Subject: Walking legs and torso for a costumed mascot

Hello,

We fit out shows for one theme park. Its mascot is to walk on stage by itself, so we need a two-legged walking frame with pelvis and torso, battery-powered and without head or arms. We would take about ten a year, at around 7,000 euros each.

The costume, head and light arms weigh 2.5 kg together. One handler must be able to lift the bare frame, so it may weigh 8 kg at most. Standing, it must fit inside the costume: 1,000 mm high, 650 mm wide and 320 mm deep, over everything.

It walks on dry, level indoor floors. We need steps of 100 mm from foot to foot, 40 mm of foot lift, 20° of turn in a step, and a chest that rocks 10° to each side. An appearance lasts four minutes. The park already charges 11.1 V lithium packs, so please use those. Changing one must need no tools.

Head and arms each bolt to a flat face with eight M4 screws on a 58 mm circle. The costume's hard shell takes four M3 screws at the front of the chest, through lugs with outer faces 102 mm apart and holes 100 mm apart in height. Its soft lower cover closes with hook tape at the pelvis.

A handler must be able to cut the power to all drives with one push, without tipping the frame over, and nothing may start again by itself. Losing power must not wreck the legs. Between shows the frame hangs from two snap hooks on an overhead line.

Your workshop, as I understand it, does sheet metal and machining. Its press brake folds no edge lower than 9 mm, and there is no money for moulds or press tools. Please plan around that.

Regards,
Project lead, show integration

---

**What one foot has to carry**

1. I size the legs at the brief's limits: 8 kg of frame and 2.5 kg of payload, or 103 N. About 96 N of that stands above the ankle.

2. Standing on one foot also loads the hip sideways. At the masses I expect, and with the chest leaned over, body and payload (about 5 kg) act 85 mm from the hip axis, and the lifted leg (about 2.2 kg) 330 mm from it. That is 9.81 × (5 × 0.085 + 2.2 × 0.33) = 11 N m, the hardest steady load of the walk.

**Keeping the soles level**

3. Each leg is two parallelograms in series, with 135 mm links. The soles then stay parallel to the pelvis, and no ankle pitch drive is needed. The alternative is a plain hip, knee and ankle chain with 238 mm between joints. For the same 25 mm crouch it bends 19°, and its knee needs 96 × 0.238 × sin 19° = 7.4 N m. A parallelogram stage bends 25° and needs 96 × 0.135 × sin 25° = 5.5 N m. The chain also needs a third pitch drive in each leg.

4. A stage works over 45° one way and 20° the other. With stages at 35° and 5°, the feet stand 2 × 135 × (sin 35° − sin 5°) = 131 mm apart. Lifting one leg to 44° while the other stays at 25° raises the foot by 270 × (cos 25° − cos 44°) = 50 mm.

5. The soles are 212 × 280 mm and sit 25 mm outside the ankles. With a foot turned in by 30°, its inner corner stays 14 mm short of the midline. Without the offset it would cross.

**Torque from one small servo**

6. The price rules out large geared actuators, so every axis uses the same bus servo, limited to 2 A: 2 N m rated, 3.2 N m peak. There are 17: one each at the waist, hip yaws and ankles, and two at each hip roll and leg stage.

7. Directly coupled, four servos would be needed for the 7.4 N m of a stage at 35°. Instead, a 16 mm crank drives a roller in a slot of the moving part. Two servos 21 mm from the pivot give 2 × 2 × 0.97 × 37/16 = 9.0 N m rated and 14.4 N m peak. A spur pair on the same 21 mm centres would have a pinion of 6.3 mm pitch radius and about 500 N on its teeth at peak, whatever the angle. The roller takes 200 N at the straight leg and reaches 537 N only at 45°. It also needs no gear cutting.

8. At the roll joints the servo sits 34 mm from the pivot, so one gives 2 × 0.97 × 50/16 = 6.1 N m. The hip has two: 12.1 N m against 11.

9. Each crank runs in its own double-row bearing, so the servo's spline brings only torque. Roller and slot liner are hardened steel, because the contact would crush aluminium.

10. A square torque tie joins the two drive bars of each stage. Without it, the sideways load would twist the stage and one servo would carry more than its share.

**Turning, swaying and hanging**

11. Hip yaw is direct. A four-point bearing, 25 × 41 × 8, carries the leg between two pelvis plates 6 mm apart, and its housing is bonded into both. The servo rests on the hub and takes no leg load; its floating plate only keeps the case from turning.

12. One roll yoke shape serves waist, hips and feet. The cradle inside it stands 7 mm from each cheek, which leaves 2.2 mm beside the crank for scatter in the bends.

13. Brakes add mass and cost at every stage, and I drew the legs without them. The drive bars fold onto polyurethane buffers at 45°, before the rollers reach their slot ends at 49°. For parking, two 6 mm bars in the torso's top take the hooks.

14. The torso is a box of 1 and 1.5 mm sheet, 572 × 84 × 180 mm, with windows cut to save mass. The stop button faces up on a rear shelf, so a push goes down into the feet. It drops two self-holding relays, which stay off until the start button is pressed.

**Making ten a year**

- Yokes, cradles, brackets, cross webs, ladders, torso floor, ribs and channels: laser-cut and folded 5052, which takes an inside radius of one thickness. Lips are 9 mm high, the brake's limit. Bearing seats are reamed after bending, so that they line up.
- Torso panels: flat laser-cut 5052.
- Bars and pelvis plates: milled from 6061 sheet, with the seats finished in the same set-up.
- Soles, servo plates and mount flanges: laser-cut 6061, then drilled. The flanges' middle holes get their edges rounded to 0.8 mm.
- Torque ties and crank housings: milled 6061.
- Hubs, yaw housings, pivot and roll sleeves, posts and rods: turned aluminium.
- Cranks, pins and guide sleeves: 42CrMo4, nickel plated.
- Liners: tool steel O1, cut, milled, hardened and ground. Rollers: 100Cr6, hardened and ground.
- Shell brackets and stop shelf: sawn angle.
- Bought: servos, 42 pivot bearings, 15 crank bearings, two yaw bearings, buffers, battery, computer, sensor, switches and fasteners.

**Leads**

- Three servo branches leave the power board, one for each leg and one for the waist. Separate leads for head and arms come up through the neck.
- At the waist, grommets guide each leg lead from above and a tie holds it below. From the pelvis down it is tied on both sides of the joints it crosses, so no servo plug there feels the flexing. It passes the knee through an edged window.

**Assembly and service**

1. Press in the clinch nuts; bond liners, roll spacers and pivot sleeves.
2. Screw the knee brackets back to back; add cranks from outside, then housings and servos from inside.
3. Build the hip and ankle blocks with their buffers.
4. Build each leg stage from one side, so nothing has to enter a closed fork; then join the foot to the ankle block.
5. Bond the yaw housings between the pelvis plates; add the waist yoke, the hip yokes with their hubs, and the yaw drives.
6. Fit legs, waist, torso floor, electrics and panels, plugging in leads as each block closes.

With its roll sleeves and roll pins out, a cradle slides from its yoke and its servos can be reached. The battery lifts out through the open top; its straps are reached through a rear window.

**Check against the brief**

- Payload 2.5 kg: to be tested. In the step a leg stage needs 7.4 N m against 9.0 rated, but the sideways load may bring its inner servo to an estimated 2.1 N m, just over its rated 2; the torque tie must get stiffer to bring that down. Hip roll has less than a tenth in hand at the expected 7.2 kg, and nothing if the frame reaches 8 kg; it then needs a shorter crank.
- Mass 8 kg: met on paper without the brakes that the stop needs, open with them. The program's early estimate is 6.3 kg, and a cautious sum by groups gives about 7.2 kg. To be weighed.
- Size: met. Width is 584 of 650 mm over the shoulder flanges and depth 280 of 320 mm over the soles. Height is 855 mm to the neck face and about 890 of 1,000 mm over the parked leads.
- Step 100 mm: reach met, 131 mm; balance with the costume on is to be tested. Lift 40 mm: met by the geometry, 50 mm along the leg; how far the standing leg sags is to be tested.
- Turn 20°: range met, 30°. Turning the body needs about 2 N m and the loaded bearing 0.15 more, just over the servo's rated torque, so the turn must be slowed, then tested.
- Chest 10°: met with both feet down, 15°. On one foot the chest must lean over that foot; upright, the hip would need 9.81 × (5 × 0.133 + 2.2 × 0.33) = 13.6 N m, above its rated 12.1.
- Four minutes: met on nominal capacity. 3.3 Ah lasts 5.2 minutes even at the full 38 A.
- Pack change without tools, 11.1 V: met, as plug and hook-and-loop straps open by hand. Whether your own packs fit (136 × 43 × 21 mm, XT60) I still have to ask.
- Head, arm, shell and soft cover interfaces: met. Each flange has eight M4 nuts on a 58 mm circle. The shell brackets' outer faces are 102 mm apart, their holes 100 mm in height. Four fabric patches on the pelvis take the hook tape. In the neck's flange, the grommet's lip, 25 mm across, would stand 2 mm above the flat face, and the head would need a recess there. The grommet therefore sits in the channel below, where its 2 mm lip has 4 mm of room, and the flange's hole has rounded edges for the leads.
- One-push stop and no restart by itself: met by the circuit, but the costume must leave the button within reach, which is still to be agreed with you. No tipping: missed unless the handler holds the frame, because the legs fold once the power is off. Each of the four leg stages and five roll joints needs a toothed brake that a spring closes without power, its holding torque still to be worked out and a stop in mid-step to be tested on the overhead line. The 0.8 kg still free leaves under 90 g for each, where a friction brake for a stage's 7.4 N m weighs around 1 kg; even toothed ones raise the price and may use up the hip's small reserve.
- Loss of power: missed without brakes. The buffers should stop the drive bars at 48.4°, just short of the slot ends at 49°, but the frame can still fall. A handler close by can't be relied on to catch it, so the same brakes must hold it here too. To be tested.
- Hanging from two hooks: met. Even one bar alone bears 103 × 0.082/4 = 2.1 N m, or 100 MPa, against about 500 for 7075-T6.
- 7,000 euros: not costed; parts, hours and brakes must be priced before release. One servo type, repeated sheet parts and no moulds serve it.

Other weak spots: without ankle pitch, the frame leans with any slope. In a deep crouch on one foot the knee rollers press harder than the liners bear for unlimited life, so crouches should be short, and how many the liners last has to be worked out. A servo stalled there brings a pivot bearing to about its 440 N rating, so the controller must limit the current further in a crouch.

The model that follows doesn't have the brakes yet. They hold up its release, and until they are fitted and tested, please don't let the frame walk on stage.

design.py (build123d, millimetres) builds the pieces and their assembly, and ends with product, the parts list, where each made piece names the folder of its shop programs. Its other words: bodies: what moves as one, the first standing still; joins: how the copies of a body hold; joints: a tree, each at 0 in the pose drawn; loops: pins that close a linkage; cables: drawn only; order: each copy with the way it comes from, and how far; show: about six seconds of the product at work; yearly: how many are made in a year; spec: the ratings, loads, sizes and flows of such a product; drives: what moves each axis; tools: tool points with their payload; balances: it walks, flies, swims or balances. Part 1 of 3:

FILE: design.py
"""Biped walking frame: two double-parallelogram legs, a pelvis, a rolling waist and a box torso, on 17 bus servos."""

import math
from collections import defaultdict

from build123d import *


SIDES = (-1, 1)
SHEET = 2  # brackets, bars, ladders and plates
THIN = 1.5  # webs, ribs, channels and the torso's floor
SKIN = 1  # the torso's panels
M2, M25, M3, M4 = 2, 2.5, 3, 4  # threads
CLEAR_M2, CLEAR_M25, CLEAR_M3, CLEAR_M4 = 2.2, 2.9, 3.4, 4.5
CLOSE_M3, SNUG_M3, SNUG_M4, CORE_M3 = 3.2, 3.1, 4.1, 2.5
SINK_M25 = 5.6  # ISO 10642 head
NUT_HOLE_M3, NUT_HOLE_M4, NUT_SHANK = 4.2, 5.4, 0.9  # self-clinching nuts; M2.5 takes the hole of M3
NUT_EDGE = 7.5  # from the middle of an M4 clinch nut to the sheet's edge
RELIEF = 6  # how far a bend relief reaches in
LASER_PLAY = 0.3  # round what goes into a laser-cut hole
LEAD_IN, FINE_LEAD_IN = 0.3, 0.1
WINDOW_CORNER = 5

# Bus servo. Only those at the hip yaws carry a horn
SERVO_W, SERVO_H, SERVO_L = 32, 32.5, 37.5
SERVO_OFFSET = 5  # from the output's axis to the middle of the case
SERVO_CORNER, SERVO_EDGE = 4, 1.5
SERVO_HOLES = 21.5  # four M3 on a square
SERVO_THREAD = 5
SERVO_SEAMS = (9, 33)
SPLINE_TEETH, SPLINE_D, SPLINE_ROOT, SPLINE_PLAY = 25, 5.9, 5.4, 0.02  # the 25T servo spline
SHAFT_D, SHAFT_DEEP, GEAR_D, GEAR_W = 6, 8, 17, 3  # the output and its gear, without teeth
HORN_D, HORN_FACE, HORN_T, HORN_CIRCLE = 18, 4.5, 4, 14  # its face lies level with the spline's end
HORN_PILOT, HORN_PILOT_H, HORN_HOLE = 6, 1, 19
PLUG_W, PLUG_T, PLUG_IN, PLUG_OUT = 12, 5, 4, 8
SOCKET_AT = 28  # behind the mounting face
SERVO_MOUNT = [(i * SERVO_HOLES / 2, SERVO_OFFSET + j * SERVO_HOLES / 2) for i in SIDES for j in SIDES]
HORN_SCREWS = [(HORN_CIRCLE / 2 * math.cos(math.radians(a)), HORN_CIRCLE / 2 * math.sin(math.radians(a))) for a in range(45, 360, 90)]

# Pivots: flanged ball bearing F686ZZ, static rating 440 N, on a stepped sleeve
BEARING_BORE, BEARING_D, BEARING_W = 6, 13, 5
BEARING_FLANGE, BEARING_FLANGE_T = 15, 1  # lies outside, so that the bearing goes into a closed fork
BEARING_SEAT = BEARING_D + 0.03  # for retaining compound
INNER_RING_D, OUTER_RING_BORE, BALL_ROW_D, BALL_ROW_W = 8.2, 11, 11.6, 2
PIVOT_GAP = 6  # between a bracket and what swings on it: the crank runs here
SLEEVE_COLLAR_D, SLEEVE_COLLAR = 7.3, PIVOT_GAP + SHEET + BEARING_FLANGE_T - BEARING_W
SLEEVE_JOURNAL_D, SLEEVE_JOURNAL = BEARING_BORE - 0.02, BEARING_W - 0.3
SLEEVE_PILOT_D, SLEEVE_PILOT = NUT_HOLE_M4 - 0.1, 0.8  # enters the clinch nut's hole

# A roll pivot comes apart: its sleeve has a head and pulls out of the bearing, and the cradle then slides out of the yoke
ROLL_GAP = 7  # leaves 2.2 between crank and cheek, where the bends scatter by 1.75
ROLL_SPACER_D, ROLL_SPACER_BORE, ROLL_SPACER_L = 8, BEARING_BORE + 0.1, ROLL_GAP + SHEET + BEARING_FLANGE_T - BEARING_W
ROLL_HEAD_D, ROLL_HEAD, ROLL_PILOT = 9, 1.2, 1
ROLL_JOURNAL = ROLL_SPACER_L + BEARING_W + SLEEVE_PILOT - ROLL_PILOT

# Each crank runs in a double-row angular contact bearing 3800, static rating 1400 N. This is bonded into the sheet and into a housing between sheet and servo.
# The servo's spline slides into the crank and brings only torque; it centres the servo before the screws are tightened
CRANK_BEARING_BORE, CRANK_BEARING_D, CRANK_BEARING_W = 10, 19, 7
CRANK_INNER_D, CRANK_OUTER_BORE, CRANK_ROW_D, CRANK_ROW_PITCH = 12.6, 16.4, 16.8, 3.2
CRANK_SEAT, CRANK_JOURNAL_D = CRANK_BEARING_D + 0.03, CRANK_BEARING_BORE - 0.03
CRANK_HOUSING_D, CRANK_HOUSING_T, CRANK_EAR, CRANK_BLEND = 22, 4, 6.5, 2
CRANK_LIP_D, CRANK_LIP, CRANK_BEVEL = 17, 0.5, 1  # the bevel clears a cradle's bend
CRANK_SHOULDER_D, CRANK_SHOULDER = 12, 0.3
LOW_HEAD_D, LOW_HEAD = 5, 1.3  # the crank swings over the servo's screws

# Crank and slot
CRANK_R, CRANK_HUB, CRANK_TIP, CRANK_T = 16, 6.5, 5, 3
CRANK_ARM = CRANK_BEARING_W + CRANK_SHOULDER  # from the journal's end
CRANK_L = CRANK_ARM + CRANK_T
CRANK_RELIEF_D, CRANK_SPLINE_L = 7.5, 4.5  # beyond the servo's spline the bore is wide
ROLLER_D, ROLLER_BORE, ROLLER_PLAY = 8, 4.5, 0.2  # bore greased
ROLLER_L, ROLLER_CROWN = 4.7, 80  # a knee's roller is crowned, since the ear tilts half a degree under load
ROLL_ROLLER_L = 6.7  # the yoke's cheek may stand 2 off either way, and nothing bears on its faces
PIN_D, PIN_FOOT_D, PIN_FOOT, PIN_SINK = ROLLER_BORE - 0.05, 7.5, 0.6, 0.5  # the foot is let into the crank, and passes through the slot
PIN_SEAT = PIN_FOOT_D + 0.03
SLOT_W, SLOT_OVERRUN = ROLLER_D + 0.1, 0.5
LINER_W, BAR_LINER_T = 12, 3  # the roller's track, hardened to 60 HRC, ground and bonded in
LINER_SEAT = LINER_W + 0.2

# Roll unit of waist, hips and ankles
YOKE_W, YOKE_SPAN, YOKE_APEX, YOKE_TIP = 96, 110, 88, 10
YOKE_LIP = 9  # the lowest that the brake bends
YOKE_PIVOT = 17  # above the base
YOKE_MARKS, YOKE_MARK_D = [(i * 15, z) for i in SIDES for z in (7, 35)], 2
YOKE_SCREWS = [(i * 20, j * 29) for i in SIDES for j in SIDES]
ROLL_OFFSET = 34  # from the pivot to the servo's axis
ROLL_SLOT_END = 39.5  # from the pivot: the hard stop
ROLL_SLOT_L = ROLL_OFFSET + CRANK_R + SLOT_OVERRUN - ROLL_SLOT_END
ROLL_SLOT_AT = ROLL_SLOT_END + ROLL_SLOT_L / 2
CRADLE_W, CRADLE_SKIRT, CRADLE_APEX, CRADLE_TIP = 88, 21, 65, 12
CRADLE_SPAN = YOKE_SPAN - 2 * (SHEET + ROLL_GAP)
CRADLE_PIVOT = 48  # from its back
CRADLE_X, CRADLE_Y = 31, (16, 33)
CRADLE_HOLES = [(i * CRADLE_X, j * y) for i in SIDES for j in SIDES for y in CRADLE_Y]
BLOCK_SCREWS = [(i * CRADLE_X, j * CRADLE_Y[1]) for i in SIDES for j in SIDES]
WIRE_X = 25.5  # the leads' way through a cradle's back
BACK_WINDOW, BACK_WINDOW_Y, MIDDLE_WINDOW = (44, 16), 27, (16, 28)  # lighten cradles and brackets where they bear no load
SKIRT_H, SKIRT_SLOT = 18, (20, 4)  # the waist cradle's sides
SKIRT_SLOT_AT = (8, 11)  # clear of the bend

# Leg stage
LINK = 135
BAR_W, BAR_EYE, BAR_BLEND = 16, 20, 4
PIVOT_Y = 38
KNEE_FRONT, KNEE_REAR = 38, 20  # pivots, from the knee's shelf
STAGE = 190  # from the shelf to the back of the hip or ankle bracket
END_FRONT, END_REAR = STAGE - LINK - KNEE_FRONT, STAGE - LINK - KNEE_REAR
KNEE_PIVOTS, END_PIVOTS = [(-PIVOT_Y, KNEE_FRONT), (PIVOT_Y, KNEE_REAR)], [(-PIVOT_Y, END_FRONT), (PIVOT_Y, END_REAR)]
PITCH_OFFSET = 21  # from the rear pivot to the servo's axis
PITCH_SLOT_END = 16  # from the pivot: the roller would meet it at 49 degrees
PITCH_SLOT_L = PITCH_OFFSET + CRANK_R + SLOT_OVERRUN - PITCH_SLOT_END
PITCH_SLOT_AT = PITCH_SLOT_END + PITCH_SLOT_L / 2
BRACKET_SPAN, BRACKET_DEPTH, BRACKET_CORNER = 92, 2 * (PIVOT_Y + NUT_EDGE), 6
END_HEIGHT, KNEE_HEIGHT = 44, KNEE_FRONT + NUT_EDGE
EAR_W, EAR_FOOT, EAR_TOP, EAR_CORNER = 32, 28, 62, 5  # carries the servo
HIP_NOSE = [(-8, 48), (-30, 48), (-42, 52), (-45, 49), (-36, 40), (-44, 31), (-61, 32), (-64, 28), (-BRACKET_DEPTH / 2, 7)]
ANKLE_SHOULDER = [(-20, END_HEIGHT), (-BRACKET_DEPTH / 2, 24)]
# A rod through the hip or ankle bracket carries two buffers, ISO 10069 16 x 6.5 x 12. Without power the drive bars fall on them; the link bars meet them at 28 degrees back
BUFFER_D, BUFFER_BORE, BUFFER_L = 16, 6.5, 12
STAGE_STOP, BUFFER_ALONG, BUFFER_ACROSS = 45, 40, (BAR_W + BUFFER_D) / 2  # the bar's angle, and from its pivot
ROD_Y = PIVOT_Y - BUFFER_ALONG * math.sin(math.radians(STAGE_STOP)) - BUFFER_ACROSS * math.cos(math.radians(STAGE_STOP))
ROD_Z = END_REAR + BUFFER_ALONG * math.cos(math.radians(STAGE_STOP)) - BUFFER_ACROSS * math.sin(math.radians(STAGE_STOP))
ROD_D, ROD_HOLE, ROD_LUG, ROD_END = 6, 6.1, 14, 2
ROD_GROOVE_D, ROD_GROOVE_W, ROD_CLIP_D, ROD_CLIP_T = 5, 0.75, 11, 0.7  # DIN 6799 5
ROD_GRIP = BRACKET_SPAN + 2 * BUFFER_L
ROD_L = ROD_GRIP + 2 * ROD_END
KNEE_WINDOW = (44, 28)
EDGING_WALL, EDGING_LIP = 1, 3  # guards the lead in that window
KNEE_SCREWS = [(33, -10), (33, 30)]
KNEE_NUTS = [(-x, y) for x, y in KNEE_SCREWS]
WEB_Y, WEB_Z, WEB_H, WEB_FLANGE = 16, 24, 34, 14
KNEE_WEB_Z = 21  # the servos' plugs pull out over it
WEB_HOLE, WEB_HOLE_X, WEB_SCREW, WEB_PITCH = 27, 22, 8, 20
WEB_SPAN, WEB_NUTS = BRACKET_SPAN - 2 * SHEET, [(k * WEB_PITCH / 2, WEB_SCREW) for k in SIDES]
LADDER_SPAN = BRACKET_SPAN + 2 * PIVOT_GAP
LADDER_L, LADDER_FLANGE, LADDER_AT = 76, 14, 52
LADDER_WINDOW, LADDER_TIE, LADDER_GUSSET = (84, 36), 11, 4
LADDER_SCREWS = (-30, -10, 10, 30)
LADDER_NUTS = [(y, BAR_W / 2) for y in LADDER_SCREWS]
# The torque tie is a square tube with two pads, behind a rear ladder's rung. It makes both drive bars turn as one
# It goes into the ladder with play and is bedded in epoxy. Two fitted shoulder screws at each end stand in reamed holes of bar and pad
TORQUE_BED, TORQUE_LEAD_IN = 0.15, 0.5
TORQUE_L, TORQUE_SIDE, TORQUE_BORE = LADDER_SPAN - 2 * (SHEET + TORQUE_BED), 15, 13
TORQUE_PAD, TORQUE_PAD_T, TORQUE_BLEND = 28, 8, 4.5
SHOULDER_D, SHOULDER_L, SHOULDER_THREAD, SHOULDER_NECK = 4, 6, 7, 1.5
SHOULDER_SEAT, SHOULDER_SEAT_L = SHOULDER_D + 0.02, 2.5  # deep enough for the head to clamp
SHOULDER_DRILL, SHOULDER_DRILL_L = SHOULDER_D - 0.2, SHOULDER_SEAT_L + 0.5
TORQUE_AT, TORQUE_LIFT = sum(LADDER_SCREWS[:2]) / 2, 2 * SHEET  # on the two screws toward the knee, and clear of the bend
TORQUE_SCREWS = [(y - TORQUE_AT, z - TORQUE_LIFT) for y, z in LADDER_NUTS[:2]]

# Foot
SOLE_W, SOLE_L, SOLE_CLIP, SOLE_OFFSET = 212, 280, 14, 25
RING_A, RING_B, RING_W, RING_T, RING_OFFSET = 98, 114, 19, 1, 17
SOLE_SCREWS = [(i * 38, j * 42) for i in SIDES for j in SIDES]
PAD_W, PAD_L, PAD_T = 40, 50, 1
PADS = [(i * 76, j * 102) for i in SIDES for j in SIDES]

# Pelvis and hip yaw
HIP_X, SPLAY = 133, 2
PELVIS_L, PELVIS_W, PELVIS_CORNER = 408, 72, 8
PELVIS_GAP, YAW_GAP = 6, 6
PELVIS_TOP = YAW_GAP + 2 * SHEET + PELVIS_GAP  # above the hip yokes
SPACER_Y, SPACER_BORE = YOKE_SCREWS[-1][1], 3.6
SPACERS = [(i * x, j * SPACER_Y) for i in SIDES for j in SIDES for x in (60, 97, HIP_X)] + [(i * (HIP_X + SPACER_Y), 0) for i in SIDES]
PELVIS_HOLES = [(i * x, y) for i in SIDES for x, y in ((107, -22), (97, 0), (107, 22))]
LOWER_WINDOW, LOWER_WINDOW_X = (60, 40), 58
WAIST_WINDOW = (36, 40)  # in both plates, under the waist yoke
PATCH_W, PATCH_L, PATCH_T, PATCH_X = 27, 43, 2, (78, 186)
# A four-point ball bearing 25 x 41 x 8 stands on the underplate, under the lip of its housing. Both rings are bonded
YAW_BORE, YAW_D, YAW_W, YAW_BALL, YAW_BALLS, YAW_RING_GAP = 25, 41, 8, 4, 15, 2.4
YAW_BALL_CIRCLE, YAW_SEAT_Z = (YAW_BORE + YAW_D) / 2, YAW_GAP + SHEET
HOUSING_D, HOUSING_SPIGOT, HOUSING_PLAY = 52, 47, 0.05
HOUSING_SEAT, HOUSING_LIP, YAW_ABUTMENT = YAW_D + 0.03, 1.5, 36.5  # lip and underplate touch the outer ring only
# The housing's register is bonded into a groove of the underplate, so that both plates take the leg's moment
REGISTER_L, REGISTER_PLAY, REGISTER_GROOVE_DEPTH, REGISTER_GROOVE_INSIDE = 0.9, 0.2, 1, YAW_D - 0.4
CLIP_GROOVE_D, CLIP_GROOVE_W, CLIP_LAND = 23.9, 1.3, 1.7  # DIN 471 25 x 1.2
CLIP_T, CLIP_BACK, CLIP_LUG, CLIP_GAP, CLIP_EYE = 1.2, 3, 4.4, 4.2, 2
# The hub's flange lies inside the hip yoke, and takes its base close to the cheeks
HUB_D, HUB_JOURNAL_D, HUB_FLANGE_D, HUB_FLANGE_T, HUB_BORE, HUB_FLOOR = 30, YAW_BORE - 0.02, 79, 3.5, 19, 3
HUB_L = YAW_SEAT_Z + YAW_W + CLIP_GROOVE_W + CLIP_LAND
# A dowel in the hub clocks the yoke, and runs in the underplate's slot as the hard stop
DOWEL_D, DOWEL_L, DOWEL_R, YAW_STOP = 5, 14, 33, 35
DOWEL_SEAT, DOWEL_HOLE, DOWEL_SLOT = DOWEL_D - 0.02, DOWEL_D + 0.2, DOWEL_D + 0.6
SERVO_PLATE, SERVO_PLATE_CORNER = (54, 54), 10
SERVO_PLATE_SCREWS = [(i * 21, j * 21) for i in SIDES for j in SIDES]
SERVO_LIFT = HUB_L + HORN_FACE - SHEET - PELVIS_TOP
# The yaw servo rides on the hub. Its plate takes only the torque, and floats on four guide sleeves
GUIDE_FLOAT, GUIDE_HOLE = 0.3, 5
GUIDE_COLLAR, GUIDE_JOURNAL_D, GUIDE_JOURNAL = SERVO_LIFT - GUIDE_FLOAT, GUIDE_HOLE - 0.2, SHEET + 2 * GUIDE_FLOAT
GUIDES = [(i * HIP_X + x, y) for i in SIDES for x, y in SERVO_PLATE_SCREWS]

# Waist and torso
POST_D, POST_L = 6, 75
POST_THREAD, POST_DRILL = 8, 10
TORSO_W, TORSO_D, TORSO_H, PANEL_CORNER = 572, 84, 180, 2
TORSO_SPAN = TORSO_D - 2 * SKIN
EDGE_SCREW, CHANNEL_FLANGE = 6.5, 11.5
MOUNT_PITCH, TOP_PITCH = 52, 46
MOUNT_L, TOP_L = 2 * (MOUNT_PITCH + EDGE_SCREW), 2 * (TOP_PITCH + EDGE_SCREW)
MOUNT_NUTS, TOP_NUTS = [(k * MOUNT_PITCH, EDGE_SCREW) for k in (-1, 0, 1)], [(k * TOP_PITCH, EDGE_SCREW) for k in (-1, 0)]
TOP_X = (TORSO_W - TOP_L) / 2
# The robot hangs by two tether bars. Each lies through a top channel's flanges on the innermost screws, under a notch for the hook and clear of battery and leads
TETHER_AT, TETHER_NOTCH = (TOP_PITCH, EDGE_SCREW), (24, 56)
TOP_WINDOW, TOP_WINDOW_X = (54, 56), -12
FLANGE_D = 72
MOUNT_HOLE, MOUNT_EDGE, FLANGE_CIRCLE = 20, 0.8, 58
FLANGE_NUTS = [(FLANGE_CIRCLE / 2 * math.cos(a), FLANGE_CIRCLE / 2 * math.sin(a)) for a in (math.radians(45 * (k + 0.5)) for k in range(8))]  # M4
FLANGE_SCREWS = [(i * 14, j * 14) for i in SIDES for j in SIDES]
FLANGE_STANDOFF_D, FLANGE_STANDOFF_L = 7.1, 6  # self-clinching M4, flush with the flange's face
FLOOR_L, FLOOR_LIP, TAB_W, TAB_H = 510, 9, 36, 25
TAB_X, TAB_PITCH, TAB_SCREW = (60.5, 231.5), 21, 18
FLOOR_WINDOWS = ((160, 40), (160, 48))  # under the computer and under the board
HAND_WINDOW, HAND_WINDOW_AT = (150, 136), (150, 93)  # in the rear panel, to the battery's straps and to the fuses
MID_WINDOW, MID_WINDOW_Z, SIDE_WINDOW, SIDE_WINDOW_X = (56, 102), 79, (28, 136), -254  # lighten it
ANGLE, ANGLE_L, ANGLE_X, ANGLE_Z, ANGLE_PITCH, ANGLE_HOLE = 20, 35, 51, (51, 151), 20, 12
ANGLE_SCREW = 11  # from the angle's corner
RIB_Z, RIB_L, RIB_FLANGE = sum(ANGLE_Z) / 2, 134, 18
RIB_WINDOW, RIB_WINDOW_Z, RIB_WAIST = (24, 56), 75, 64  # between its nuts a flange is only a lip
RIB_GROMMET_Y, RIB_GROMMET_Z = 18, 125  # one for the battery's pair, one for the leads to head and arms
EDGE_SCREWS = ([(x + k * pitch, TORSO_H - EDGE_SCREW) for x, pitch in ((-TOP_X, TOP_PITCH), (0, MOUNT_PITCH), (TOP_X, TOP_PITCH)) for k in (-1, 0, 1)]
               + [(i * (TORSO_W / 2 - EDGE_SCREW), EDGE_SCREW + k * MOUNT_PITCH) for i in SIDES for k in range(3)])
TETHER_SCREWS = [(i * (TOP_X - TOP_PITCH), TORSO_H - EDGE_SCREW) for i in SIDES]
TAB_SCREWS = [(i * x + k * TAB_PITCH / 2, TAB_SCREW) for i in SIDES for x in TAB_X for k in SIDES]
ANGLE_SCREWS = [(i * (ANGLE_X - ANGLE_SCREW), z + k * ANGLE_PITCH / 2) for i in SIDES for z in ANGLE_Z for k in SIDES]
RIB_NUTS = [(z - RIB_Z, ANGLE_SCREW) for x, z in ANGLE_SCREWS if x > 0]

# Electrics
BATTERY, CUSHION_T = (136, 43, 21), 2  # stands against a rib, and lifts out through the open top
STRAP_Z, STRAP_W, STRAP_T, STRAP_SLOT = (52, 98), 10, 1, (12, 3)
INLET_Z, INLET_CUT, INLET_PITCH = 153, (10, 17), 25  # the battery's XT60 socket in the rib, within reach from the top
INLET_FLANGE, INLET_NOSE, INLET_BACK, INLET_PINS = (16, 34, 3.5), 2, 10, 7.2
TIE_BASE, TIE_EYE, TIE_W, TIE_T = (12.5, 12.5, 3.2), (7.6, 2.6), 2.5, 1
# A leg's lead is tied on both sides of each joint that it crosses, close to the pivot's axis, so that no plug feels it flex
END_TIE_Y, KNEE_TIE, THIGH_TIE_X, SHANK_TIE_X, KNEE_LOOP_X = -33, (-14, 39), 10, 26, 16
PARKED_X, PARKED_Z, PARKED_L = (-70, -165, 87), 150, 14  # the plugs for head and arms, tied to the front panel until these are fitted
BOARD_L, BOARD_W, BOARD_T, BOARD_X = 160, 68, 1.6, 165
BOARD_HOLES = [(x, j * 29.5) for x in (-75.5, 23, 75.5) for j in SIDES]
BOARD_SOCKETS = {"battery": (-32, -24, 16), "tool power": (-62, 27, 10), "left leg": (-43, 26, 15), "right leg": (-22, 26, 15), "waist": (-1, 26, 15), "tool bus": (14.5, 28, 7),
                 "stop": (33, 29, 7), "start": (43, 29, 7), "switch": (53, 29, 7), "computer": (35, -29, 7), "sensor": (50, -29, 7)}  # x, y, height
PEG_D, PEG_PITCH, PEG_OFFSET = 3, 16.04, 3.17  # Mega-Fit 2 x 2 header
COMPUTER_HEADER, COMPUTER_HEADER_AT = (50, 5, 8), (-10, 24.5)
COMPUTER, COMPUTER_X = (85, 56, 1.6), -155
COMPUTER_HOLES = [(i * 29 - 10, j * 24.5) for i in SIDES for j in SIDES]  # 58 x 49
STANDOFF_L = 10
SENSOR, SENSOR_SOCKET, SENSOR_Y = (20, 16, 3), (10, 5, 6), -24
GROMMET, SMALL_GROMMET, GROMMET_LIP = (20, 15, 25), (12, 8, 16), 2  # hole, bore and flange; a bus plug passes the large one beside two other leads
GROMMET_CUT, SMALL_GROMMET_CUT = GROMMET[0] + 0.1, SMALL_GROMMET[0] + 0.1  # the middle of the grommet's +0.2 / -0
GROMMET_Y, SMALL_GROMMET_AT = 22, (63, 85)
SHELF_DEPTH, SHELF_L, SHELF_Z = 40, 96, ANGLE_Z[1] - ANGLE_PITCH / 2 + ANGLE_SCREW  # behind the torso: the stop button faces up, and is pressed toward the feet
STOP_AT, STOP_HOLE, SHELF_HOLE, SHELF_HOLE_AT = 21, 16.25, 22, 30
STOP_D, STOP_COLLAR, STOP_COLLAR_H, STOP_HEAD, STOP_HEAD_H, STOP_RISE = 16, 20, 5, 30, 14, 27
STOP_THREAD, STOP_NUT_H, STOP_DEEP, STOP_TRAVEL = 9.5, 4, 28, 4
SWITCH_AT, SWITCH_CUT = (240, 120), (19.2, 13)
SWITCH_RIM, SWITCH_DEEP, SWITCH_TILT = (21, 15, 2), 12.5, 10
START_AT, START_HOLE, START_D, START_HEAD, START_HEAD_H = (240, 85), 12.2, 12, 14, 1.5
START_CAP, START_CAP_H, START_TRAVEL, START_THREAD, START_DEEP, START_NUT_H = 9, 2.8, 1.5, 12, 16, 3
TAB_L, SWITCH_TABS, STOP_TABS, START_TABS = 7, (0, 7), (-4.4, 4.4), (-2.5, 2.5)

LEG = 2 * (STAGE + CRADLE_PIVOT)  # from hip roll to ankle roll
ANKLE_Z = PAD_T + SHEET + YOKE_PIVOT
ANKLE_X = HIP_X + LEG * math.sin(math.radians(SPLAY))
HIP_Z = ANKLE_Z + LEG * math.cos(math.radians(SPLAY))
YAW_Z = HIP_Z + YOKE_PIVOT
PELVIS_Z = YAW_Z + PELVIS_TOP
TORSO_Z = PELVIS_Z + YOKE_PIVOT + CRADLE_PIVOT + POST_L

UP = (Align.CENTER, Align.CENTER, Align.MIN)
DOWN = (Align.CENTER, Align.CENTER, Align.MAX)
STANDING = (Align.CENTER, Align.MIN)


def u_section(span, height, sheet):
    """The section of a sheet bent to a U, with an inside radius of one thickness."""
    with BuildSketch() as section:
        Rectangle(span, height, align=STANDING)
        fillet(section.vertices().group_by(Axis.Y)[0], 2 * sheet)
        with Locations((0, sheet)):
            RectangleRounded(span - 2 * sheet, 2 * height, sheet, align=STANDING, mode=Mode.SUBTRACT)
    return section.sketch


def tray(width, span, height, lip):
    """Two tall flanges, span apart, and on the other two sides a lip between bend reliefs."""
    flat = span / 2 - 2 * SHEET
    with BuildPart() as bent:
        extrude(Plane.YZ * u_section(span, height, SHEET), amount=width / 2, both=True)
        Box(width, 2 * flat, SHEET, align=UP, mode=Mode.SUBTRACT)
        extrude(Plane.XZ * u_section(width, lip, SHEET), amount=flat, both=True)
        with BuildSketch(), GridLocations(width, 2 * flat - SHEET, 2, 2):
            SlotOverall(2 * RELIEF, SHEET)
        extrude(amount=lip, mode=Mode.SUBTRACT)
    return bent.part


def corners_at(sketch, *places):
    return [v for v in sketch.vertices() if any(math.dist((v.X, v.Y), place) < 0.01 for place in places)]


def spline_corners(play):
    return [Vector(((SPLINE_D, SPLINE_ROOT)[k % 2] + play) / 2, 0).rotate(Axis.Z, 180 * k / SPLINE_TEETH) for k in range(2 * SPLINE_TEETH)]


def spline(play=0):
    """The section of a servo's output."""
    with BuildSketch() as section:
        Polygon(*spline_corners(play), align=None)
    return section.sketch


def back_windows(*sides):
    """In a cradle's back or a bracket's base: one in the middle, and one toward each of those sides."""
    with BuildSketch() as windows:
        RectangleRounded(*MIDDLE_WINDOW, WINDOW_CORNER)
        with Locations([(0, j * BACK_WINDOW_Y) for j in sides]):
            RectangleRounded(*BACK_WINDOW, WINDOW_CORNER)
    return windows.sketch


# ---------------------------------------------------------------- roll unit

def make_roll_yoke():
    half = YOKE_W / 2
    with BuildPart() as yoke:
        with BuildSketch(Plane.XZ) as cheek:
            Polygon((-half, 0), (half, 0), (half, YOKE_LIP), (0, YOKE_APEX), (-half, YOKE_LIP), align=None)
            fillet(corners_at(cheek, (0, YOKE_APEX)), YOKE_TIP)
            with Locations((0, YOKE_PIVOT)):
                Circle(BEARING_SEAT / 2, mode=Mode.SUBTRACT)
            with Locations((0, YOKE_PIVOT + ROLL_SLOT_AT)):
                SlotCenterToCenter(ROLL_SLOT_L, LINER_SEAT, rotation=90, mode=Mode.SUBTRACT)
            with Locations(YOKE_MARKS):
                Circle(YOKE_MARK_D / 2, mode=Mode.SUBTRACT)
        extrude(amount=YOKE_SPAN / 2, both=True)
        add(tray(YOKE_W, YOKE_SPAN, YOKE_APEX, YOKE_LIP), mode=Mode.INTERSECT)
        Hole((HUB_D + LASER_PLAY) / 2, SHEET)
        with GridLocations(2 * DOWEL_R, 0, 2, 1):
            Hole(DOWEL_HOLE / 2, SHEET)
        with Locations(YOKE_SCREWS + SOLE_SCREWS):
            Hole(NUT_HOLE_M3 / 2, SHEET)
    return yoke.part


def cradle_from(bent):
    """A cradle's cheeks and holes, cut from that bent sheet."""
    half, axis = CRADLE_W / 2, CRADLE_PIVOT - ROLL_OFFSET
    with BuildPart() as cradle:
        with BuildSketch(Plane.XZ) as cheek:
            Polygon((-half, 0), (half, 0), (half, CRADLE_SKIRT), (0, CRADLE_APEX), (-half, CRADLE_SKIRT), align=None)
            fillet(corners_at(cheek, (0, CRADLE_APEX)), CRADLE_TIP)
            with Locations((0, CRADLE_PIVOT)):
                Circle(NUT_HOLE_M4 / 2, mode=Mode.SUBTRACT)
            with Locations((0, axis)):
                Circle(CRANK_SEAT / 2, mode=Mode.SUBTRACT)
                with Locations(SERVO_MOUNT):
                    Circle(CLOSE_M3 / 2, mode=Mode.SUBTRACT)
        extrude(amount=CRADLE_SPAN / 2, both=True)
        add(bent, mode=Mode.INTERSECT)
        with BuildSketch():
            with Locations(CRADLE_HOLES):
                Circle(CLEAR_M3 / 2)
            with GridLocations(2 * WIRE_X, 0, 2, 1):
                Circle(GROMMET_CUT / 2)
        extrude(amount=SHEET, mode=Mode.SUBTRACT)
    return cradle.part


def make_roll_cradle():
    with BuildPart() as bent:
        extrude(Plane.YZ * u_section(CRADLE_SPAN, CRADLE_APEX, SHEET), amount=CRADLE_W, both=True)
        extrude(back_windows(*SIDES), amount=SHEET, mode=Mode.SUBTRACT)
    return cradle_from(bent.part)


def make_waist_cradle():
    """The roll cradle with a slotted skirt on each side."""
    with BuildPart() as bent:
        add(tray(CRADLE_W, CRADLE_SPAN, CRADLE_APEX, SKIRT_H))
        with BuildSketch(Plane.YZ), Locations(SKIRT_SLOT_AT):
            SlotOverall(*SKIRT_SLOT)
        extrude(amount=CRADLE_W, both=True, mode=Mode.SUBTRACT)
    return cradle_from(bent.part)


def slot_liner(length, thickness):
    with BuildPart() as liner:
        with BuildSketch():
            SlotCenterToCenter(length, LINER_W)
            SlotCenterToCenter(length, SLOT_W, mode=Mode.SUBTRACT)
        extrude(amount=thickness)
    return liner.part


def make_yoke_liner():
    return slot_liner(ROLL_SLOT_L, SHEET)


def make_bar_liner():
    return slot_liner(PITCH_SLOT_L, BAR_LINER_T)


def make_crank():
    """The journal's end lies on z = 0."""
    lean = math.asin((CRANK_HUB - CRANK_TIP) / CRANK_R)
    c, s = math.cos(lean), math.sin(lean)
    with BuildPart() as crank:
        Cylinder(CRANK_JOURNAL_D / 2, CRANK_BEARING_W, align=UP)
        chamfer(crank.edges().sort_by(Axis.Z)[0], LEAD_IN)
        with Locations((0, 0, CRANK_BEARING_W)):
            Cylinder(CRANK_SHOULDER_D / 2, CRANK_SHOULDER, align=UP)
        with BuildSketch(Plane.XY.offset(CRANK_ARM)):
            with BuildLine():
                hub = ThreePointArc((CRANK_HUB * s, CRANK_HUB * c), (-CRANK_HUB, 0), (CRANK_HUB * s, -CRANK_HUB * c))
                tip = ThreePointArc((CRANK_R + CRANK_TIP * s, -CRANK_TIP * c), (CRANK_R + CRANK_TIP, 0), (CRANK_R + CRANK_TIP * s, CRANK_TIP * c))
                Line(hub @ 1, tip @ 0)
                Line(tip @ 1, hub @ 0)
            make_face()
        extrude(amount=CRANK_T)
        extrude(spline(SPLINE_PLAY), amount=CRANK_L, mode=Mode.SUBTRACT)
        with Locations((0, 0, CRANK_L)):
            Hole(CRANK_RELIEF_D / 2, CRANK_L - CRANK_SPLINE_L)
        with Locations((CRANK_R, 0, CRANK_L)):
            CounterBoreHole(M3 / 2, PIN_SEAT / 2, PIN_SINK)
    return crank.part


def make_crank_housing():
    """The servo's mounting face lies on z = 0."""
    ring = CRANK_HOUSING_D / 2
    with BuildPart() as housing:
        with BuildSketch() as plan:
            Circle(ring)
            for x, y in SERVO_MOUNT:
                SlotCenterPoint((x / 2, y / 2), (x, y), CRANK_EAR)
            fillet([v for v in plan.vertices() if abs(math.hypot(v.X, v.Y) - ring) < 0.01 and abs(v.Y) > 0.01], CRANK_BLEND)
            Circle(CRANK_LIP_D / 2, mode=Mode.SUBTRACT)
            with Locations(SERVO_MOUNT):
                Circle(CLOSE_M3 / 2, mode=Mode.SUBTRACT)
        extrude(amount=CRANK_HOUSING_T)
        with Locations((0, 0, CRANK_HOUSING_T)):
            Hole(CRANK_SEAT / 2, CRANK_HOUSING_T - CRANK_LIP)
        with BuildSketch(Plane.YZ), Locations((-ring, CRANK_HOUSING_T)):
            RegularPolygon(CRANK_BEVEL, 4)
        extrude(amount=ring, both=True, mode=Mode.SUBTRACT)
    return housing.part


def stepped_sleeve(collar_d, collar, journal_d, journal, bore, lead_in=LEAD_IN):
    with BuildPart() as sleeve:
        Cylinder(collar_d / 2, collar, align=UP)
        with Locations((0, 0, collar)):
            Cylinder(journal_d / 2, journal, align=UP)
        chamfer(sleeve.edges().sort_by(Axis.Z)[-1], lead_in)
        Hole(bore / 2)
    return sleeve.part


def make_crank_pin():
    return stepped_sleeve(PIN_FOOT_D, PIN_FOOT, PIN_D, ROLLER_L + ROLLER_PLAY, SNUG_M3, FINE_LEAD_IN)


def make_roll_pin():
    return stepped_sleeve(PIN_FOOT_D, PIN_FOOT, PIN_D, ROLL_ROLLER_L + ROLLER_PLAY, SNUG_M3, FINE_LEAD_IN)


def crown(z):
    """The radius of a knee's roller at that height."""
    return ROLLER_D / 2 - ROLLER_CROWN + math.sqrt(ROLLER_CROWN ** 2 - (z - ROLLER_L / 2) ** 2)


def make_crank_roller():
    bore, top = ROLLER_BORE / 2, ROLLER_L - LEAD_IN
    with BuildPart() as roller:
        with BuildSketch(Plane.XZ):
            with BuildLine():
                Polyline((crown(top), top), (crown(top) - LEAD_IN, ROLLER_L), (bore, ROLLER_L), (bore, 0), (crown(0), 0))
                ThreePointArc((crown(0), 0), (ROLLER_D / 2, ROLLER_L / 2), (crown(top), top))
            make_face()
        revolve(axis=Axis.Z)
    return roller.part


def make_roll_roller():
    with BuildPart() as roller:
        Cylinder(ROLLER_D / 2, ROLL_ROLLER_L, align=UP)
        chamfer(roller.edges().sort_by(Axis.Z)[-1], LEAD_IN)
        Hole(ROLLER_BORE / 2)
    return roller.part


def make_roll_sleeve():
    with BuildPart() as sleeve:
        add(stepped_sleeve(ROLL_HEAD_D, ROLL_HEAD, SLEEVE_JOURNAL_D, ROLL_JOURNAL, SNUG_M4, (SLEEVE_JOURNAL_D - SLEEVE_PILOT_D) / 2))
        with Locations((0, 0, ROLL_HEAD + ROLL_JOURNAL)):
            Cylinder(SLEEVE_PILOT_D / 2, ROLL_PILOT, align=UP)
        chamfer(sleeve.edges().sort_by(Axis.Z)[-1], LEAD_IN)
        Hole(SNUG_M4 / 2)
    return sleeve.part


def make_roll_spacer():
    with BuildPart() as spacer:
        Cylinder(ROLL_SPACER_D / 2, ROLL_SPACER_L, align=UP)
        chamfer(spacer.edges().sort_by(Axis.Z)[-1], LEAD_IN)
        Hole(ROLL_SPACER_BORE / 2)
    return spacer.part


def make_pivot_sleeve():
    with BuildPart() as sleeve:
        add(stepped_sleeve(SLEEVE_COLLAR_D, SLEEVE_COLLAR, SLEEVE_JOURNAL_D, SLEEVE_JOURNAL, SNUG_M4))
        Cylinder(SLEEVE_PILOT_D / 2, SLEEVE_PILOT, align=DOWN)
        chamfer(sleeve.edges().sort_by(Axis.Z)[0], LEAD_IN)
        Hole(SNUG_M4 / 2)
    return sleeve.part


# ---------------------------------------------------------------- leg

def end_side(front):
    """A side of the hip or ankle bracket, with that outline in front."""
    half = BRACKET_DEPTH / 2
    with BuildSketch() as side:
        Polygon((-half, 0), (half, 0), (half, END_HEIGHT), *front, align=None)
        SlotCenterPoint((ROD_Y, END_REAR), (ROD_Y, ROD_Z), ROD_LUG)
        fillet([v for v in side.vertices() if abs(v.X - ROD_Y) < ROD_LUG / 2 + 0.01 and v.Y < ROD_Z - 0.01], 3)
        fillet(corners_at(side, (half, END_HEIGHT)), BRACKET_CORNER)
        fillet(corners_at(side, *front), SHEET)
        with Locations((ROD_Y, ROD_Z)):
            Circle(ROD_HOLE / 2, mode=Mode.SUBTRACT)
        with Locations(END_PIVOTS):
            Circle(NUT_HOLE_M4 / 2, mode=Mode.SUBTRACT)
        with Locations((WEB_SCREW - WEB_Y, WEB_Z)), GridLocations(0, WEB_PITCH, 1, 2):
            Circle(CLEAR_M3 / 2, mode=Mode.SUBTRACT)
    return side.sketch


def end_bracket(front):
    with BuildPart() as bracket:
        extrude(Plane.YZ * end_side(front), amount=BRACKET_SPAN / 2, both=True)
        extrude(Plane.XZ * u_section(BRACKET_SPAN, EAR_TOP, SHEET), amount=BRACKET_DEPTH, both=True, mode=Mode.INTERSECT)
        with BuildSketch():
            with Locations(BLOCK_SCREWS):
                Circle(NUT_HOLE_M3 / 2)
            with GridLocations(2 * WIRE_X, 0, 2, 1):
                Circle((GROMMET[2] + 1) / 2)
            add(back_windows(1))
        extrude(amount=SHEET, mode=Mode.SUBTRACT)
    return bracket.part


def make_hip_bracket():
    return end_bracket(HIP_NOSE)


def make_ankle_bracket():
    return end_bracket(ANKLE_SHOULDER)


def make_knee_bracket():
    half, near, far = BRACKET_DEPTH / 2, PIVOT_Y - EAR_W / 2, PIVOT_Y + EAR_W / 2
    ear = [(half, KNEE_REAR), (far, EAR_FOOT), (far, EAR_TOP), (near, EAR_TOP), (near, KNEE_HEIGHT)]
    with BuildPart() as bracket:
        with BuildSketch(Plane.YZ) as side:
            Polygon((-half, 0), (half, 0), *ear, (-half, KNEE_HEIGHT), align=None)
            fillet(corners_at(side, *ear), EAR_CORNER)
            fillet(corners_at(side, (-half, KNEE_HEIGHT)), BRACKET_CORNER)
            with Locations(KNEE_PIVOTS):
                Circle(NUT_HOLE_M4 / 2, mode=Mode.SUBTRACT)
            with Locations((WEB_Y - WEB_SCREW, KNEE_WEB_Z)), GridLocations(0, WEB_PITCH, 1, 2):
                Circle(CLEAR_M3 / 2, mode=Mode.SUBTRACT)
            with Locations((PIVOT_Y, KNEE_REAR + PITCH_OFFSET)):
                Circle(CRANK_SEAT / 2, mode=Mode.SUBTRACT)
                with Locations(SERVO_MOUNT):
                    Circle(CLOSE_M3 / 2, mode=Mode.SUBTRACT)
        extrude(amount=BRACKET_SPAN / 2, both=True)
        extrude(Plane.XZ * u_section(BRACKET_SPAN, EAR_TOP + SHEET, SHEET), amount=BRACKET_DEPTH, both=True, mode=Mode.INTERSECT)
        with BuildSketch():
            RectangleRounded(*KNEE_WINDOW, WINDOW_CORNER)
            with Locations((0, PIVOT_Y - BACK_WINDOW[1] / 2)):
                RectangleRounded(*BACK_WINDOW, WINDOW_CORNER)
            with Locations(KNEE_SCREWS):  # back to back, each is screwed into the other's nuts
                Circle(CLEAR_M3 / 2)
            with Locations(KNEE_NUTS):
                Circle(NUT_HOLE_M3 / 2)
        extrude(amount=SHEET, mode=Mode.SUBTRACT)
    return bracket.part


def make_stop_rod():
    with BuildPart() as rod:
        Cylinder(ROD_D / 2, ROD_L)
        chamfer(rod.edges().filter_by(GeomType.CIRCLE), LEAD_IN)
        with BuildSketch(Plane.XZ), GridLocations(0, ROD_GRIP + ROD_GROOVE_W, 1, 2), Locations((ROD_D / 2, 0)):
            Rectangle(ROD_D - ROD_GROOVE_D, ROD_GROOVE_W)
        revolve(axis=Axis.Z, mode=Mode.SUBTRACT)
    return rod.part


def make_cross_web():
    with BuildPart() as web:
        extrude(Plane.XZ * u_section(WEB_SPAN, WEB_FLANGE, THIN), amount=WEB_H / 2, both=True)
        with GridLocations(2 * WEB_HOLE_X, 0, 2, 1):
            Hole(WEB_HOLE / 2)
        with Locations(Plane.YZ), Locations(WEB_NUTS):
            Hole(NUT_HOLE_M3 / 2)
    return web.part


def bar_outline(slotted):
    with BuildSketch() as bar:
        with Locations((LINK / 2, 0)):
            Rectangle(LINK, BAR_W)
        with Locations((0, 0), (LINK, 0)):
            Circle(BAR_EYE / 2)
        if slotted:
            SlotCenterPoint((LINK - (PITCH_SLOT_END + PITCH_SLOT_L) / 2, 0), (LINK, 0), BAR_EYE)
        fillet([v for v in bar.vertices() if abs(abs(v.Y) - BAR_W / 2) < 0.01], BAR_BLEND)
        with Locations((0, 0), (LINK, 0)):
            Circle(BEARING_SEAT / 2, mode=Mode.SUBTRACT)
        with Locations([(LADDER_AT + x, 0) for x in LADDER_SCREWS]):
            Circle(CLOSE_M3 / 2, mode=Mode.SUBTRACT)
        if slotted:
            with Locations([(LADDER_AT + x, 0) for x in LADDER_SCREWS[2:]]):
                Circle(SHOULDER_SEAT / 2, mode=Mode.SUBTRACT)
            with Locations((LINK - PITCH_SLOT_AT, 0)):
                SlotCenterToCenter(PITCH_SLOT_L, LINER_SEAT, mode=Mode.SUBTRACT)
    return bar.sketch


def make_link_bar():
    with BuildPart() as bar:
        extrude(bar_outline(False), amount=SHEET)
    return bar.part


def make_drive_bar():
    with BuildPart() as bar:
        extrude(bar_outline(True), amount=SHEET)
    return bar.part


def make_ladder():
    half, tie = LADDER_WINDOW[0] / 2, LADDER_WINDOW[1] / 2 + LADDER_TIE
    with BuildPart() as ladder:
        extrude(Plane.XZ * u_section(LADDER_SPAN, LADDER_FLANGE, SHEET), amount=LADDER_L / 2, both=True)
        with BuildSketch():
            Polygon((LADDER_GUSSET - half, tie), (half - LADDER_GUSSET, tie), (half, tie + LADDER_GUSSET), (half, LADDER_L), (-half, LADDER_L), (-half, tie + LADDER_GUSSET), align=None)
            mirror(about=Plane.XZ)
            RectangleRounded(*LADDER_WINDOW, 3)
        extrude(amount=SHEET, both=True, mode=Mode.SUBTRACT)
        with Locations(Plane.YZ), Locations(LADDER_NUTS):
            Hole(NUT_HOLE_M3 / 2)
    return ladder.part


def make_torque_tie():
    inside = TORQUE_L / 2 - TORQUE_PAD_T
    with BuildPart() as tie:
        with BuildSketch() as plan:
            Rectangle(TORQUE_L, TORQUE_SIDE)
            with GridLocations(TORQUE_L - TORQUE_PAD_T, 0, 2, 1):
                Rectangle(TORQUE_PAD_T, TORQUE_PAD)
            fillet(corners_at(plan, *[(i * inside, j * TORQUE_SIDE / 2) for i in SIDES for j in SIDES]), TORQUE_BLEND)
        extrude(amount=TORQUE_SIDE)
        chamfer([e for e in tie.edges().group_by(Axis.Z)[0] if abs(e.center().X) > TORQUE_L / 2 - 0.01], TORQUE_LEAD_IN)
        with Locations(Plane.YZ):
            with Locations((0, TORQUE_SIDE / 2)):
                Hole(TORQUE_BORE / 2)
            with Locations(TORQUE_SCREWS):
                Hole(M3 / 2)
        with Locations(*[Plane.YZ.offset(i * TORQUE_L / 2) for i in SIDES]), Locations(TORQUE_SCREWS):
            Cylinder(SHOULDER_SEAT / 2, 2 * SHOULDER_SEAT_L, mode=Mode.SUBTRACT)
            Cylinder(SHOULDER_DRILL / 2, 2 * SHOULDER_DRILL_L, mode=Mode.SUBTRACT)
    return tie.part


# ---------------------------------------------------------------- foot

def make_sole():
    """Alike at both ends: turned half round, it serves the other foot."""
    with BuildPart() as sole:
        with BuildSketch() as plate:
            with Locations((SOLE_OFFSET, 0)):
                Rectangle(SOLE_W, SOLE_L)
            chamfer(plate.vertices(), SOLE_CLIP)
        extrude(amount=SHEET)
        with Locations([Location((x, y, 0), (180, 0, 0)) for x, y in SOLE_SCREWS]):
            CounterSinkHole(CLEAR_M25 / 2, SINK_M25 / 2, counter_sink_angle=90)
    return sole.part


def make_foot_ring():
    with BuildPart() as ring:
        with BuildSketch():
            Ellipse(RING_A, RING_B)
            Ellipse(RING_A - RING_W, RING_B - RING_W, mode=Mode.SUBTRACT)
        extrude(amount=RING_T)
    return ring.part


def make_grip_pad():
    with BuildPart() as pad:
        with BuildSketch():
            RectangleRounded(PAD_W, PAD_L, 6)
        extrude(amount=PAD_T)
    return pad.part


# ---------------------------------------------------------------- pelvis

def make_pelvis_plate():
    with BuildPart() as plate:
        with BuildSketch():
            RectangleRounded(PELVIS_L, PELVIS_W, PELVIS_CORNER)
            with Locations(YOKE_SCREWS + PELVIS_HOLES):
                Circle(CLEAR_M3 / 2, mode=Mode.SUBTRACT)
            with Locations(SPACERS + GUIDES):
                Circle(NUT_HOLE_M3 / 2, mode=Mode.SUBTRACT)
            with GridLocations(2 * HIP_X, 0, 2, 1):
                Circle(HOUSING_SPIGOT / 2, mode=Mode.SUBTRACT)
            RectangleRounded(*WAIST_WINDOW, 8, mode=Mode.SUBTRACT)
        extrude(amount=SHEET)
    return plate.part


def make_pelvis_underplate():
    with BuildPart() as plate:
        with BuildSketch():
            SlotCenterToCenter(2 * HIP_X, PELVIS_W)
            with Locations(YOKE_SCREWS + SPACERS):
                Circle(NUT_HOLE_M4 / 2, mode=Mode.SUBTRACT)
            with GridLocations(2 * HIP_X, 0, 2, 1):
                Circle(YAW_ABUTMENT / 2, mode=Mode.SUBTRACT)
            for i in SIDES:
                with BuildLine(mode=Mode.PRIVATE) as sweep:
                    CenterArc((i * HIP_X, 0), DOWEL_R, 90 + 90 * i - YAW_STOP, 2 * YAW_STOP)
                SlotArc(sweep.edge(), DOWEL_SLOT, mode=Mode.SUBTRACT)
            with GridLocations(2 * LOWER_WINDOW_X, 0, 2, 1):
                RectangleRounded(*LOWER_WINDOW, 8, mode=Mode.SUBTRACT)
            RectangleRounded(*WAIST_WINDOW, 8, mode=Mode.SUBTRACT)
        extrude(amount=SHEET)
        with BuildSketch(Plane.XY.offset(SHEET)), GridLocations(2 * HIP_X, 0, 2, 1):
            Circle(HOUSING_SPIGOT / 2)
            Circle(REGISTER_GROOVE_INSIDE / 2, mode=Mode.SUBTRACT)
        extrude(amount=-REGISTER_GROOVE_DEPTH, mode=Mode.SUBTRACT)
    return plate.part

def make_yaw_hub():
    """The hip yoke's outer face lies on z = 0."""
    with BuildPart() as hub:
        with Locations((0, 0, -SHEET)):
            Cylinder(HUB_FLANGE_D / 2, HUB_FLANGE_T, align=DOWN)
            Cylinder(HUB_D / 2, SHEET + YAW_SEAT_Z, align=UP)
        Cylinder(HUB_JOURNAL_D / 2, HUB_L, align=UP)
        chamfer([max(level, key=lambda e: e.length) for level in hub.edges().filter_by(GeomType.CIRCLE).group_by(Axis.Z)[-2:]], LEAD_IN)
        with BuildSketch(Plane.XY.offset(YAW_SEAT_Z + YAW_W)):
            Circle(HUB_D / 2)
            Circle(CLIP_GROOVE_D / 2, mode=Mode.SUBTRACT)
        extrude(amount=CLIP_GROOVE_W, mode=Mode.SUBTRACT)
        with Locations((0, 0, HUB_L - HUB_FLOOR)):
            Cylinder(HUB_BORE / 2, 2 * HUB_L, align=DOWN, mode=Mode.SUBTRACT)
        with Locations((0, 0, HUB_L)):
            Hole((HORN_PILOT + 0.1) / 2, HUB_FLOOR)
            with Locations(HORN_SCREWS):
                Hole(CLEAR_M2 / 2, HUB_FLOOR)
        with Locations(YOKE_SCREWS):
            Hole(CLEAR_M3 / 2)
        with Locations((DOWEL_R, 0)):
            Hole(DOWEL_SEAT / 2)
    return hub.part


def make_yaw_housing():
    """Its band is clamped between the pelvis plates. Its spigot centres it in the upper one, and its register ties it to the lower."""
    with BuildPart() as housing:
        Cylinder(HOUSING_D / 2, PELVIS_GAP, align=UP)
        Cylinder((HOUSING_SPIGOT - HOUSING_PLAY) / 2, YAW_W + HOUSING_LIP, align=UP)
        Cylinder((HOUSING_SPIGOT - REGISTER_PLAY) / 2, REGISTER_L, align=DOWN)
        chamfer([housing.edges().sort_by(Axis.Z)[end] for end in (0, -1)], LEAD_IN)
        Hole(YAW_ABUTMENT / 2)
        with Locations((0, 0, YAW_W)):
            Cylinder(HOUSING_SEAT / 2, YAW_W + REGISTER_L, align=DOWN, mode=Mode.SUBTRACT)
        chamfer(housing.edges().group_by(Axis.Z)[0].sort_by(SortBy.RADIUS)[0], LEAD_IN)
    return housing.part


def make_servo_plate():
    with BuildPart() as plate:
        with BuildSketch():
            RectangleRounded(*SERVO_PLATE, SERVO_PLATE_CORNER)
            Circle(HORN_HOLE / 2, mode=Mode.SUBTRACT)
            with Locations(SERVO_MOUNT):
                Circle(CLOSE_M3 / 2, mode=Mode.SUBTRACT)
            with Locations(SERVO_PLATE_SCREWS):
                Circle(GUIDE_HOLE / 2, mode=Mode.SUBTRACT)
        extrude(amount=SHEET)
    return plate.part


def make_guide_sleeve():
    return stepped_sleeve(SLEEVE_COLLAR_D, GUIDE_COLLAR, GUIDE_JOURNAL_D, GUIDE_JOURNAL, SNUG_M3, FINE_LEAD_IN)


def make_patch():
    with BuildPart() as patch:
        with BuildSketch():
            RectangleRounded(PATCH_W, PATCH_L, 1)
        extrude(amount=PATCH_T)
    return patch.part


# ---------------------------------------------------------------- waist and torso

def tapped_post(length):
    with BuildPart() as post:
        Cylinder(POST_D / 2, length, align=UP)
        chamfer(post.edges().filter_by(GeomType.CIRCLE), LEAD_IN)
        with Locations((0, 0, 0), (0, 0, length)):
            Hole(M3 / 2, POST_THREAD)
            Hole(CORE_M3 / 2, POST_DRILL)
    return post.part


def make_waist_post():
    return tapped_post(POST_L)


def make_tether_bar():
    return tapped_post(TORSO_SPAN)


def make_torso_floor():
    with BuildPart() as floor:
        with BuildSketch(Plane.XZ) as lip:
            Rectangle(FLOOR_L, FLOOR_LIP, align=STANDING)
            with Locations([(i * x, 0) for i in SIDES for x in TAB_X]):
                Rectangle(TAB_W, TAB_H, align=STANDING)
            fillet(lip.vertices().filter_by_position(Axis.Y, FLOOR_LIP - 1, TAB_H + 1), SHEET)
            with Locations(TAB_SCREWS):
                Circle(NUT_HOLE_M4 / 2, mode=Mode.SUBTRACT)
        extrude(amount=TORSO_SPAN / 2, both=True)
        extrude(Plane.YZ * u_section(TORSO_SPAN, 2 * TAB_H, THIN), amount=FLOOR_L, both=True, mode=Mode.INTERSECT)
        with BuildSketch():
            with Locations(CRADLE_HOLES + [(BOARD_X + x, y) for x, y in BOARD_HOLES]):
                Circle(CLEAR_M3 / 2)
            with Locations([(COMPUTER_X + x, y) for x, y in COMPUTER_HOLES]):
                Circle(CLEAR_M25 / 2)
            with Locations((0, GROMMET_Y)):
                Circle(GROMMET_CUT / 2)
            for i, window in zip(SIDES, FLOOR_WINDOWS):
                with Locations((i * BOARD_X, 0)):
                    RectangleRounded(*window, 8)
        extrude(amount=THIN, mode=Mode.SUBTRACT)
    return floor.part


def panel_outline():
    with BuildSketch() as panel:
        RectangleRounded(TORSO_W, TORSO_H, PANEL_CORNER, align=STANDING)
        with Locations(EDGE_SCREWS):
            Circle(CLEAR_M3 / 2, mode=Mode.SUBTRACT)
        with Locations(TAB_SCREWS + ANGLE_SCREWS):
            Circle(CLEAR_M4 / 2, mode=Mode.SUBTRACT)
    return panel.sketch


def make_front_panel():
    with BuildPart() as panel:
        extrude(panel_outline(), amount=SKIN)
    return panel.part


def make_rear_panel():
    """The front panel's twin, with its windows, the main switch and the start button"""
    with BuildPart() as panel:
        extrude(panel_outline(), amount=SKIN)
        with BuildSketch():
            with Locations([(i * HAND_WINDOW_AT[0], HAND_WINDOW_AT[1]) for i in SIDES]):
                RectangleRounded(*HAND_WINDOW, 15)
            with Locations((0, MID_WINDOW_Z)):
                RectangleRounded(*MID_WINDOW, 10)
            with Locations((SIDE_WINDOW_X, HAND_WINDOW_AT[1])):
                RectangleRounded(*SIDE_WINDOW, 10)
            with Locations(SWITCH_AT):
                Rectangle(*SWITCH_CUT)
            with Locations(START_AT):
                Circle(START_HOLE / 2)
            with Locations(SMALL_GROMMET_AT):
                Circle(SMALL_GROMMET_CUT / 2)
        extrude(amount=SKIN, mode=Mode.SUBTRACT)
    return panel.part


def make_top_channel():
    with BuildPart() as channel:
        extrude(Plane.YZ * u_section(TORSO_SPAN, CHANNEL_FLANGE, THIN), amount=TOP_L / 2, both=True)
        with Locations(Plane.XZ), Locations(TOP_NUTS):
            Hole(NUT_HOLE_M3 / 2)
        with Locations(Plane.XZ), Locations(TETHER_AT):
            Hole(ROD_HOLE / 2)
        with BuildSketch():
            with Locations((TOP_L / 2, 0)):
                RectangleRounded(2 * TETHER_NOTCH[0], TETHER_NOTCH[1], 8)
            with Locations((TOP_WINDOW_X, 0)):
                RectangleRounded(*TOP_WINDOW, 8)
        extrude(amount=THIN, mode=Mode.SUBTRACT)
    return channel.part


def make_mount_channel():
    with BuildPart() as channel:
        extrude(Plane.YZ * u_section(TORSO_SPAN, CHANNEL_FLANGE, THIN), amount=MOUNT_L / 2, both=True)
        with Locations(Plane.XZ), Locations(MOUNT_NUTS):
            Hole(NUT_HOLE_M3 / 2)
        Hole(GROMMET_CUT / 2)
        with Locations(FLANGE_SCREWS + FLANGE_NUTS):
            Hole(CLEAR_M4 / 2)
    return channel.part


def make_mount_flange():
    """An arm or the head is bolted on from outside, into eight M4 nuts behind the flat face; the hole in its middle is rounded for the leads."""
    with BuildPart() as flange:
        with BuildSketch():
            Circle(FLANGE_D / 2)
            Circle(MOUNT_HOLE / 2, mode=Mode.SUBTRACT)
            with Locations(FLANGE_NUTS):
                Circle(NUT_HOLE_M4 / 2, mode=Mode.SUBTRACT)
            with Locations(FLANGE_SCREWS):
                Circle(FLANGE_STANDOFF_D / 2, mode=Mode.SUBTRACT)
        extrude(amount=SHEET)
        fillet(flange.edges().filter_by(GeomType.CIRCLE).filter_by(lambda e: abs(e.radius - MOUNT_HOLE / 2) < 0.01), MOUNT_EDGE)
    return flange.part


def make_torso_rib():
    """Backs the shell brackets and carries the battery and its socket"""
    with BuildPart() as rib:
        extrude(Plane.YZ * u_section(TORSO_SPAN, RIB_FLANGE, THIN), amount=RIB_L / 2, both=True)
        with Locations(Plane.XZ), Locations(RIB_NUTS):
            Hole(NUT_HOLE_M4 / 2)
        with BuildSketch(Plane.XZ), Locations((0, FLOOR_LIP)):
            RectangleRounded(RIB_WAIST, RIB_FLANGE, WINDOW_CORNER, align=STANDING)
        extrude(amount=TORSO_SPAN, both=True, mode=Mode.SUBTRACT)
        with BuildSketch():
            with Locations((RIB_WINDOW_Z - RIB_Z, 0)):
                RectangleRounded(*RIB_WINDOW, 8)
            with Locations((RIB_GROMMET_Z - RIB_Z, 0)), GridLocations(0, 2 * RIB_GROMMET_Y, 1, 2):
                Circle(GROMMET_CUT / 2)
            with Locations([(z - RIB_Z, 0) for z in STRAP_Z]), GridLocations(0, BATTERY[1] + STRAP_SLOT[1], 1, 2):
                RectangleRounded(*STRAP_SLOT, 0.5)
            with Locations((INLET_Z - RIB_Z, 0)):
                RectangleRounded(*INLET_CUT, 0.5)
                with GridLocations(0, INLET_PITCH, 1, 2):
                    Circle(CLEAR_M3 / 2)
        extrude(amount=THIN, mode=Mode.SUBTRACT)
    return rib.part


def angle_section(width):
    with BuildSketch() as section:
        Polygon((0, 0), (width, 0), (width, SHEET), (SHEET, SHEET), (SHEET, ANGLE), (0, ANGLE), align=None)
    return section.sketch


def make_shell_bracket():
    with BuildPart() as bracket:
        extrude(angle_section(ANGLE), amount=ANGLE_L / 2, both=True)
        with Locations(Plane.XZ), Locations((ANGLE_SCREW, 0)), GridLocations(0, ANGLE_PITCH, 1, 2):
            Hole(CLEAR_M4 / 2)
        with Locations(Plane.YZ), Locations((ANGLE_HOLE, 0)):
            Hole(CLEAR_M3 / 2)
    return bracket.part


def make_stop_shelf():
    """Hangs on two of the ribs' screws"""
    with BuildPart() as shelf:
        extrude(angle_section(SHELF_DEPTH), amount=SHELF_L / 2, both=True)
        with Locations(Plane.XZ), Locations((STOP_AT, 0)):
            Hole(STOP_HOLE / 2)
            with GridLocations(0, 2 * SHELF_HOLE_AT, 1, 2):
                Hole(SHELF_HOLE / 2)
        with Locations(Plane.YZ), Locations((ANGLE_SCREW, 0)), GridLocations(0, 2 * (ANGLE_X - ANGLE_SCREW), 1, 2):
            Hole(CLEAR_M4 / 2)
    return shelf.part


def make_battery_cushion():
    with BuildPart() as cushion:
        with BuildSketch():
            RectangleRounded(BATTERY[2], BATTERY[1], 2)
        extrude(amount=CUSHION_T)
    return cushion.part
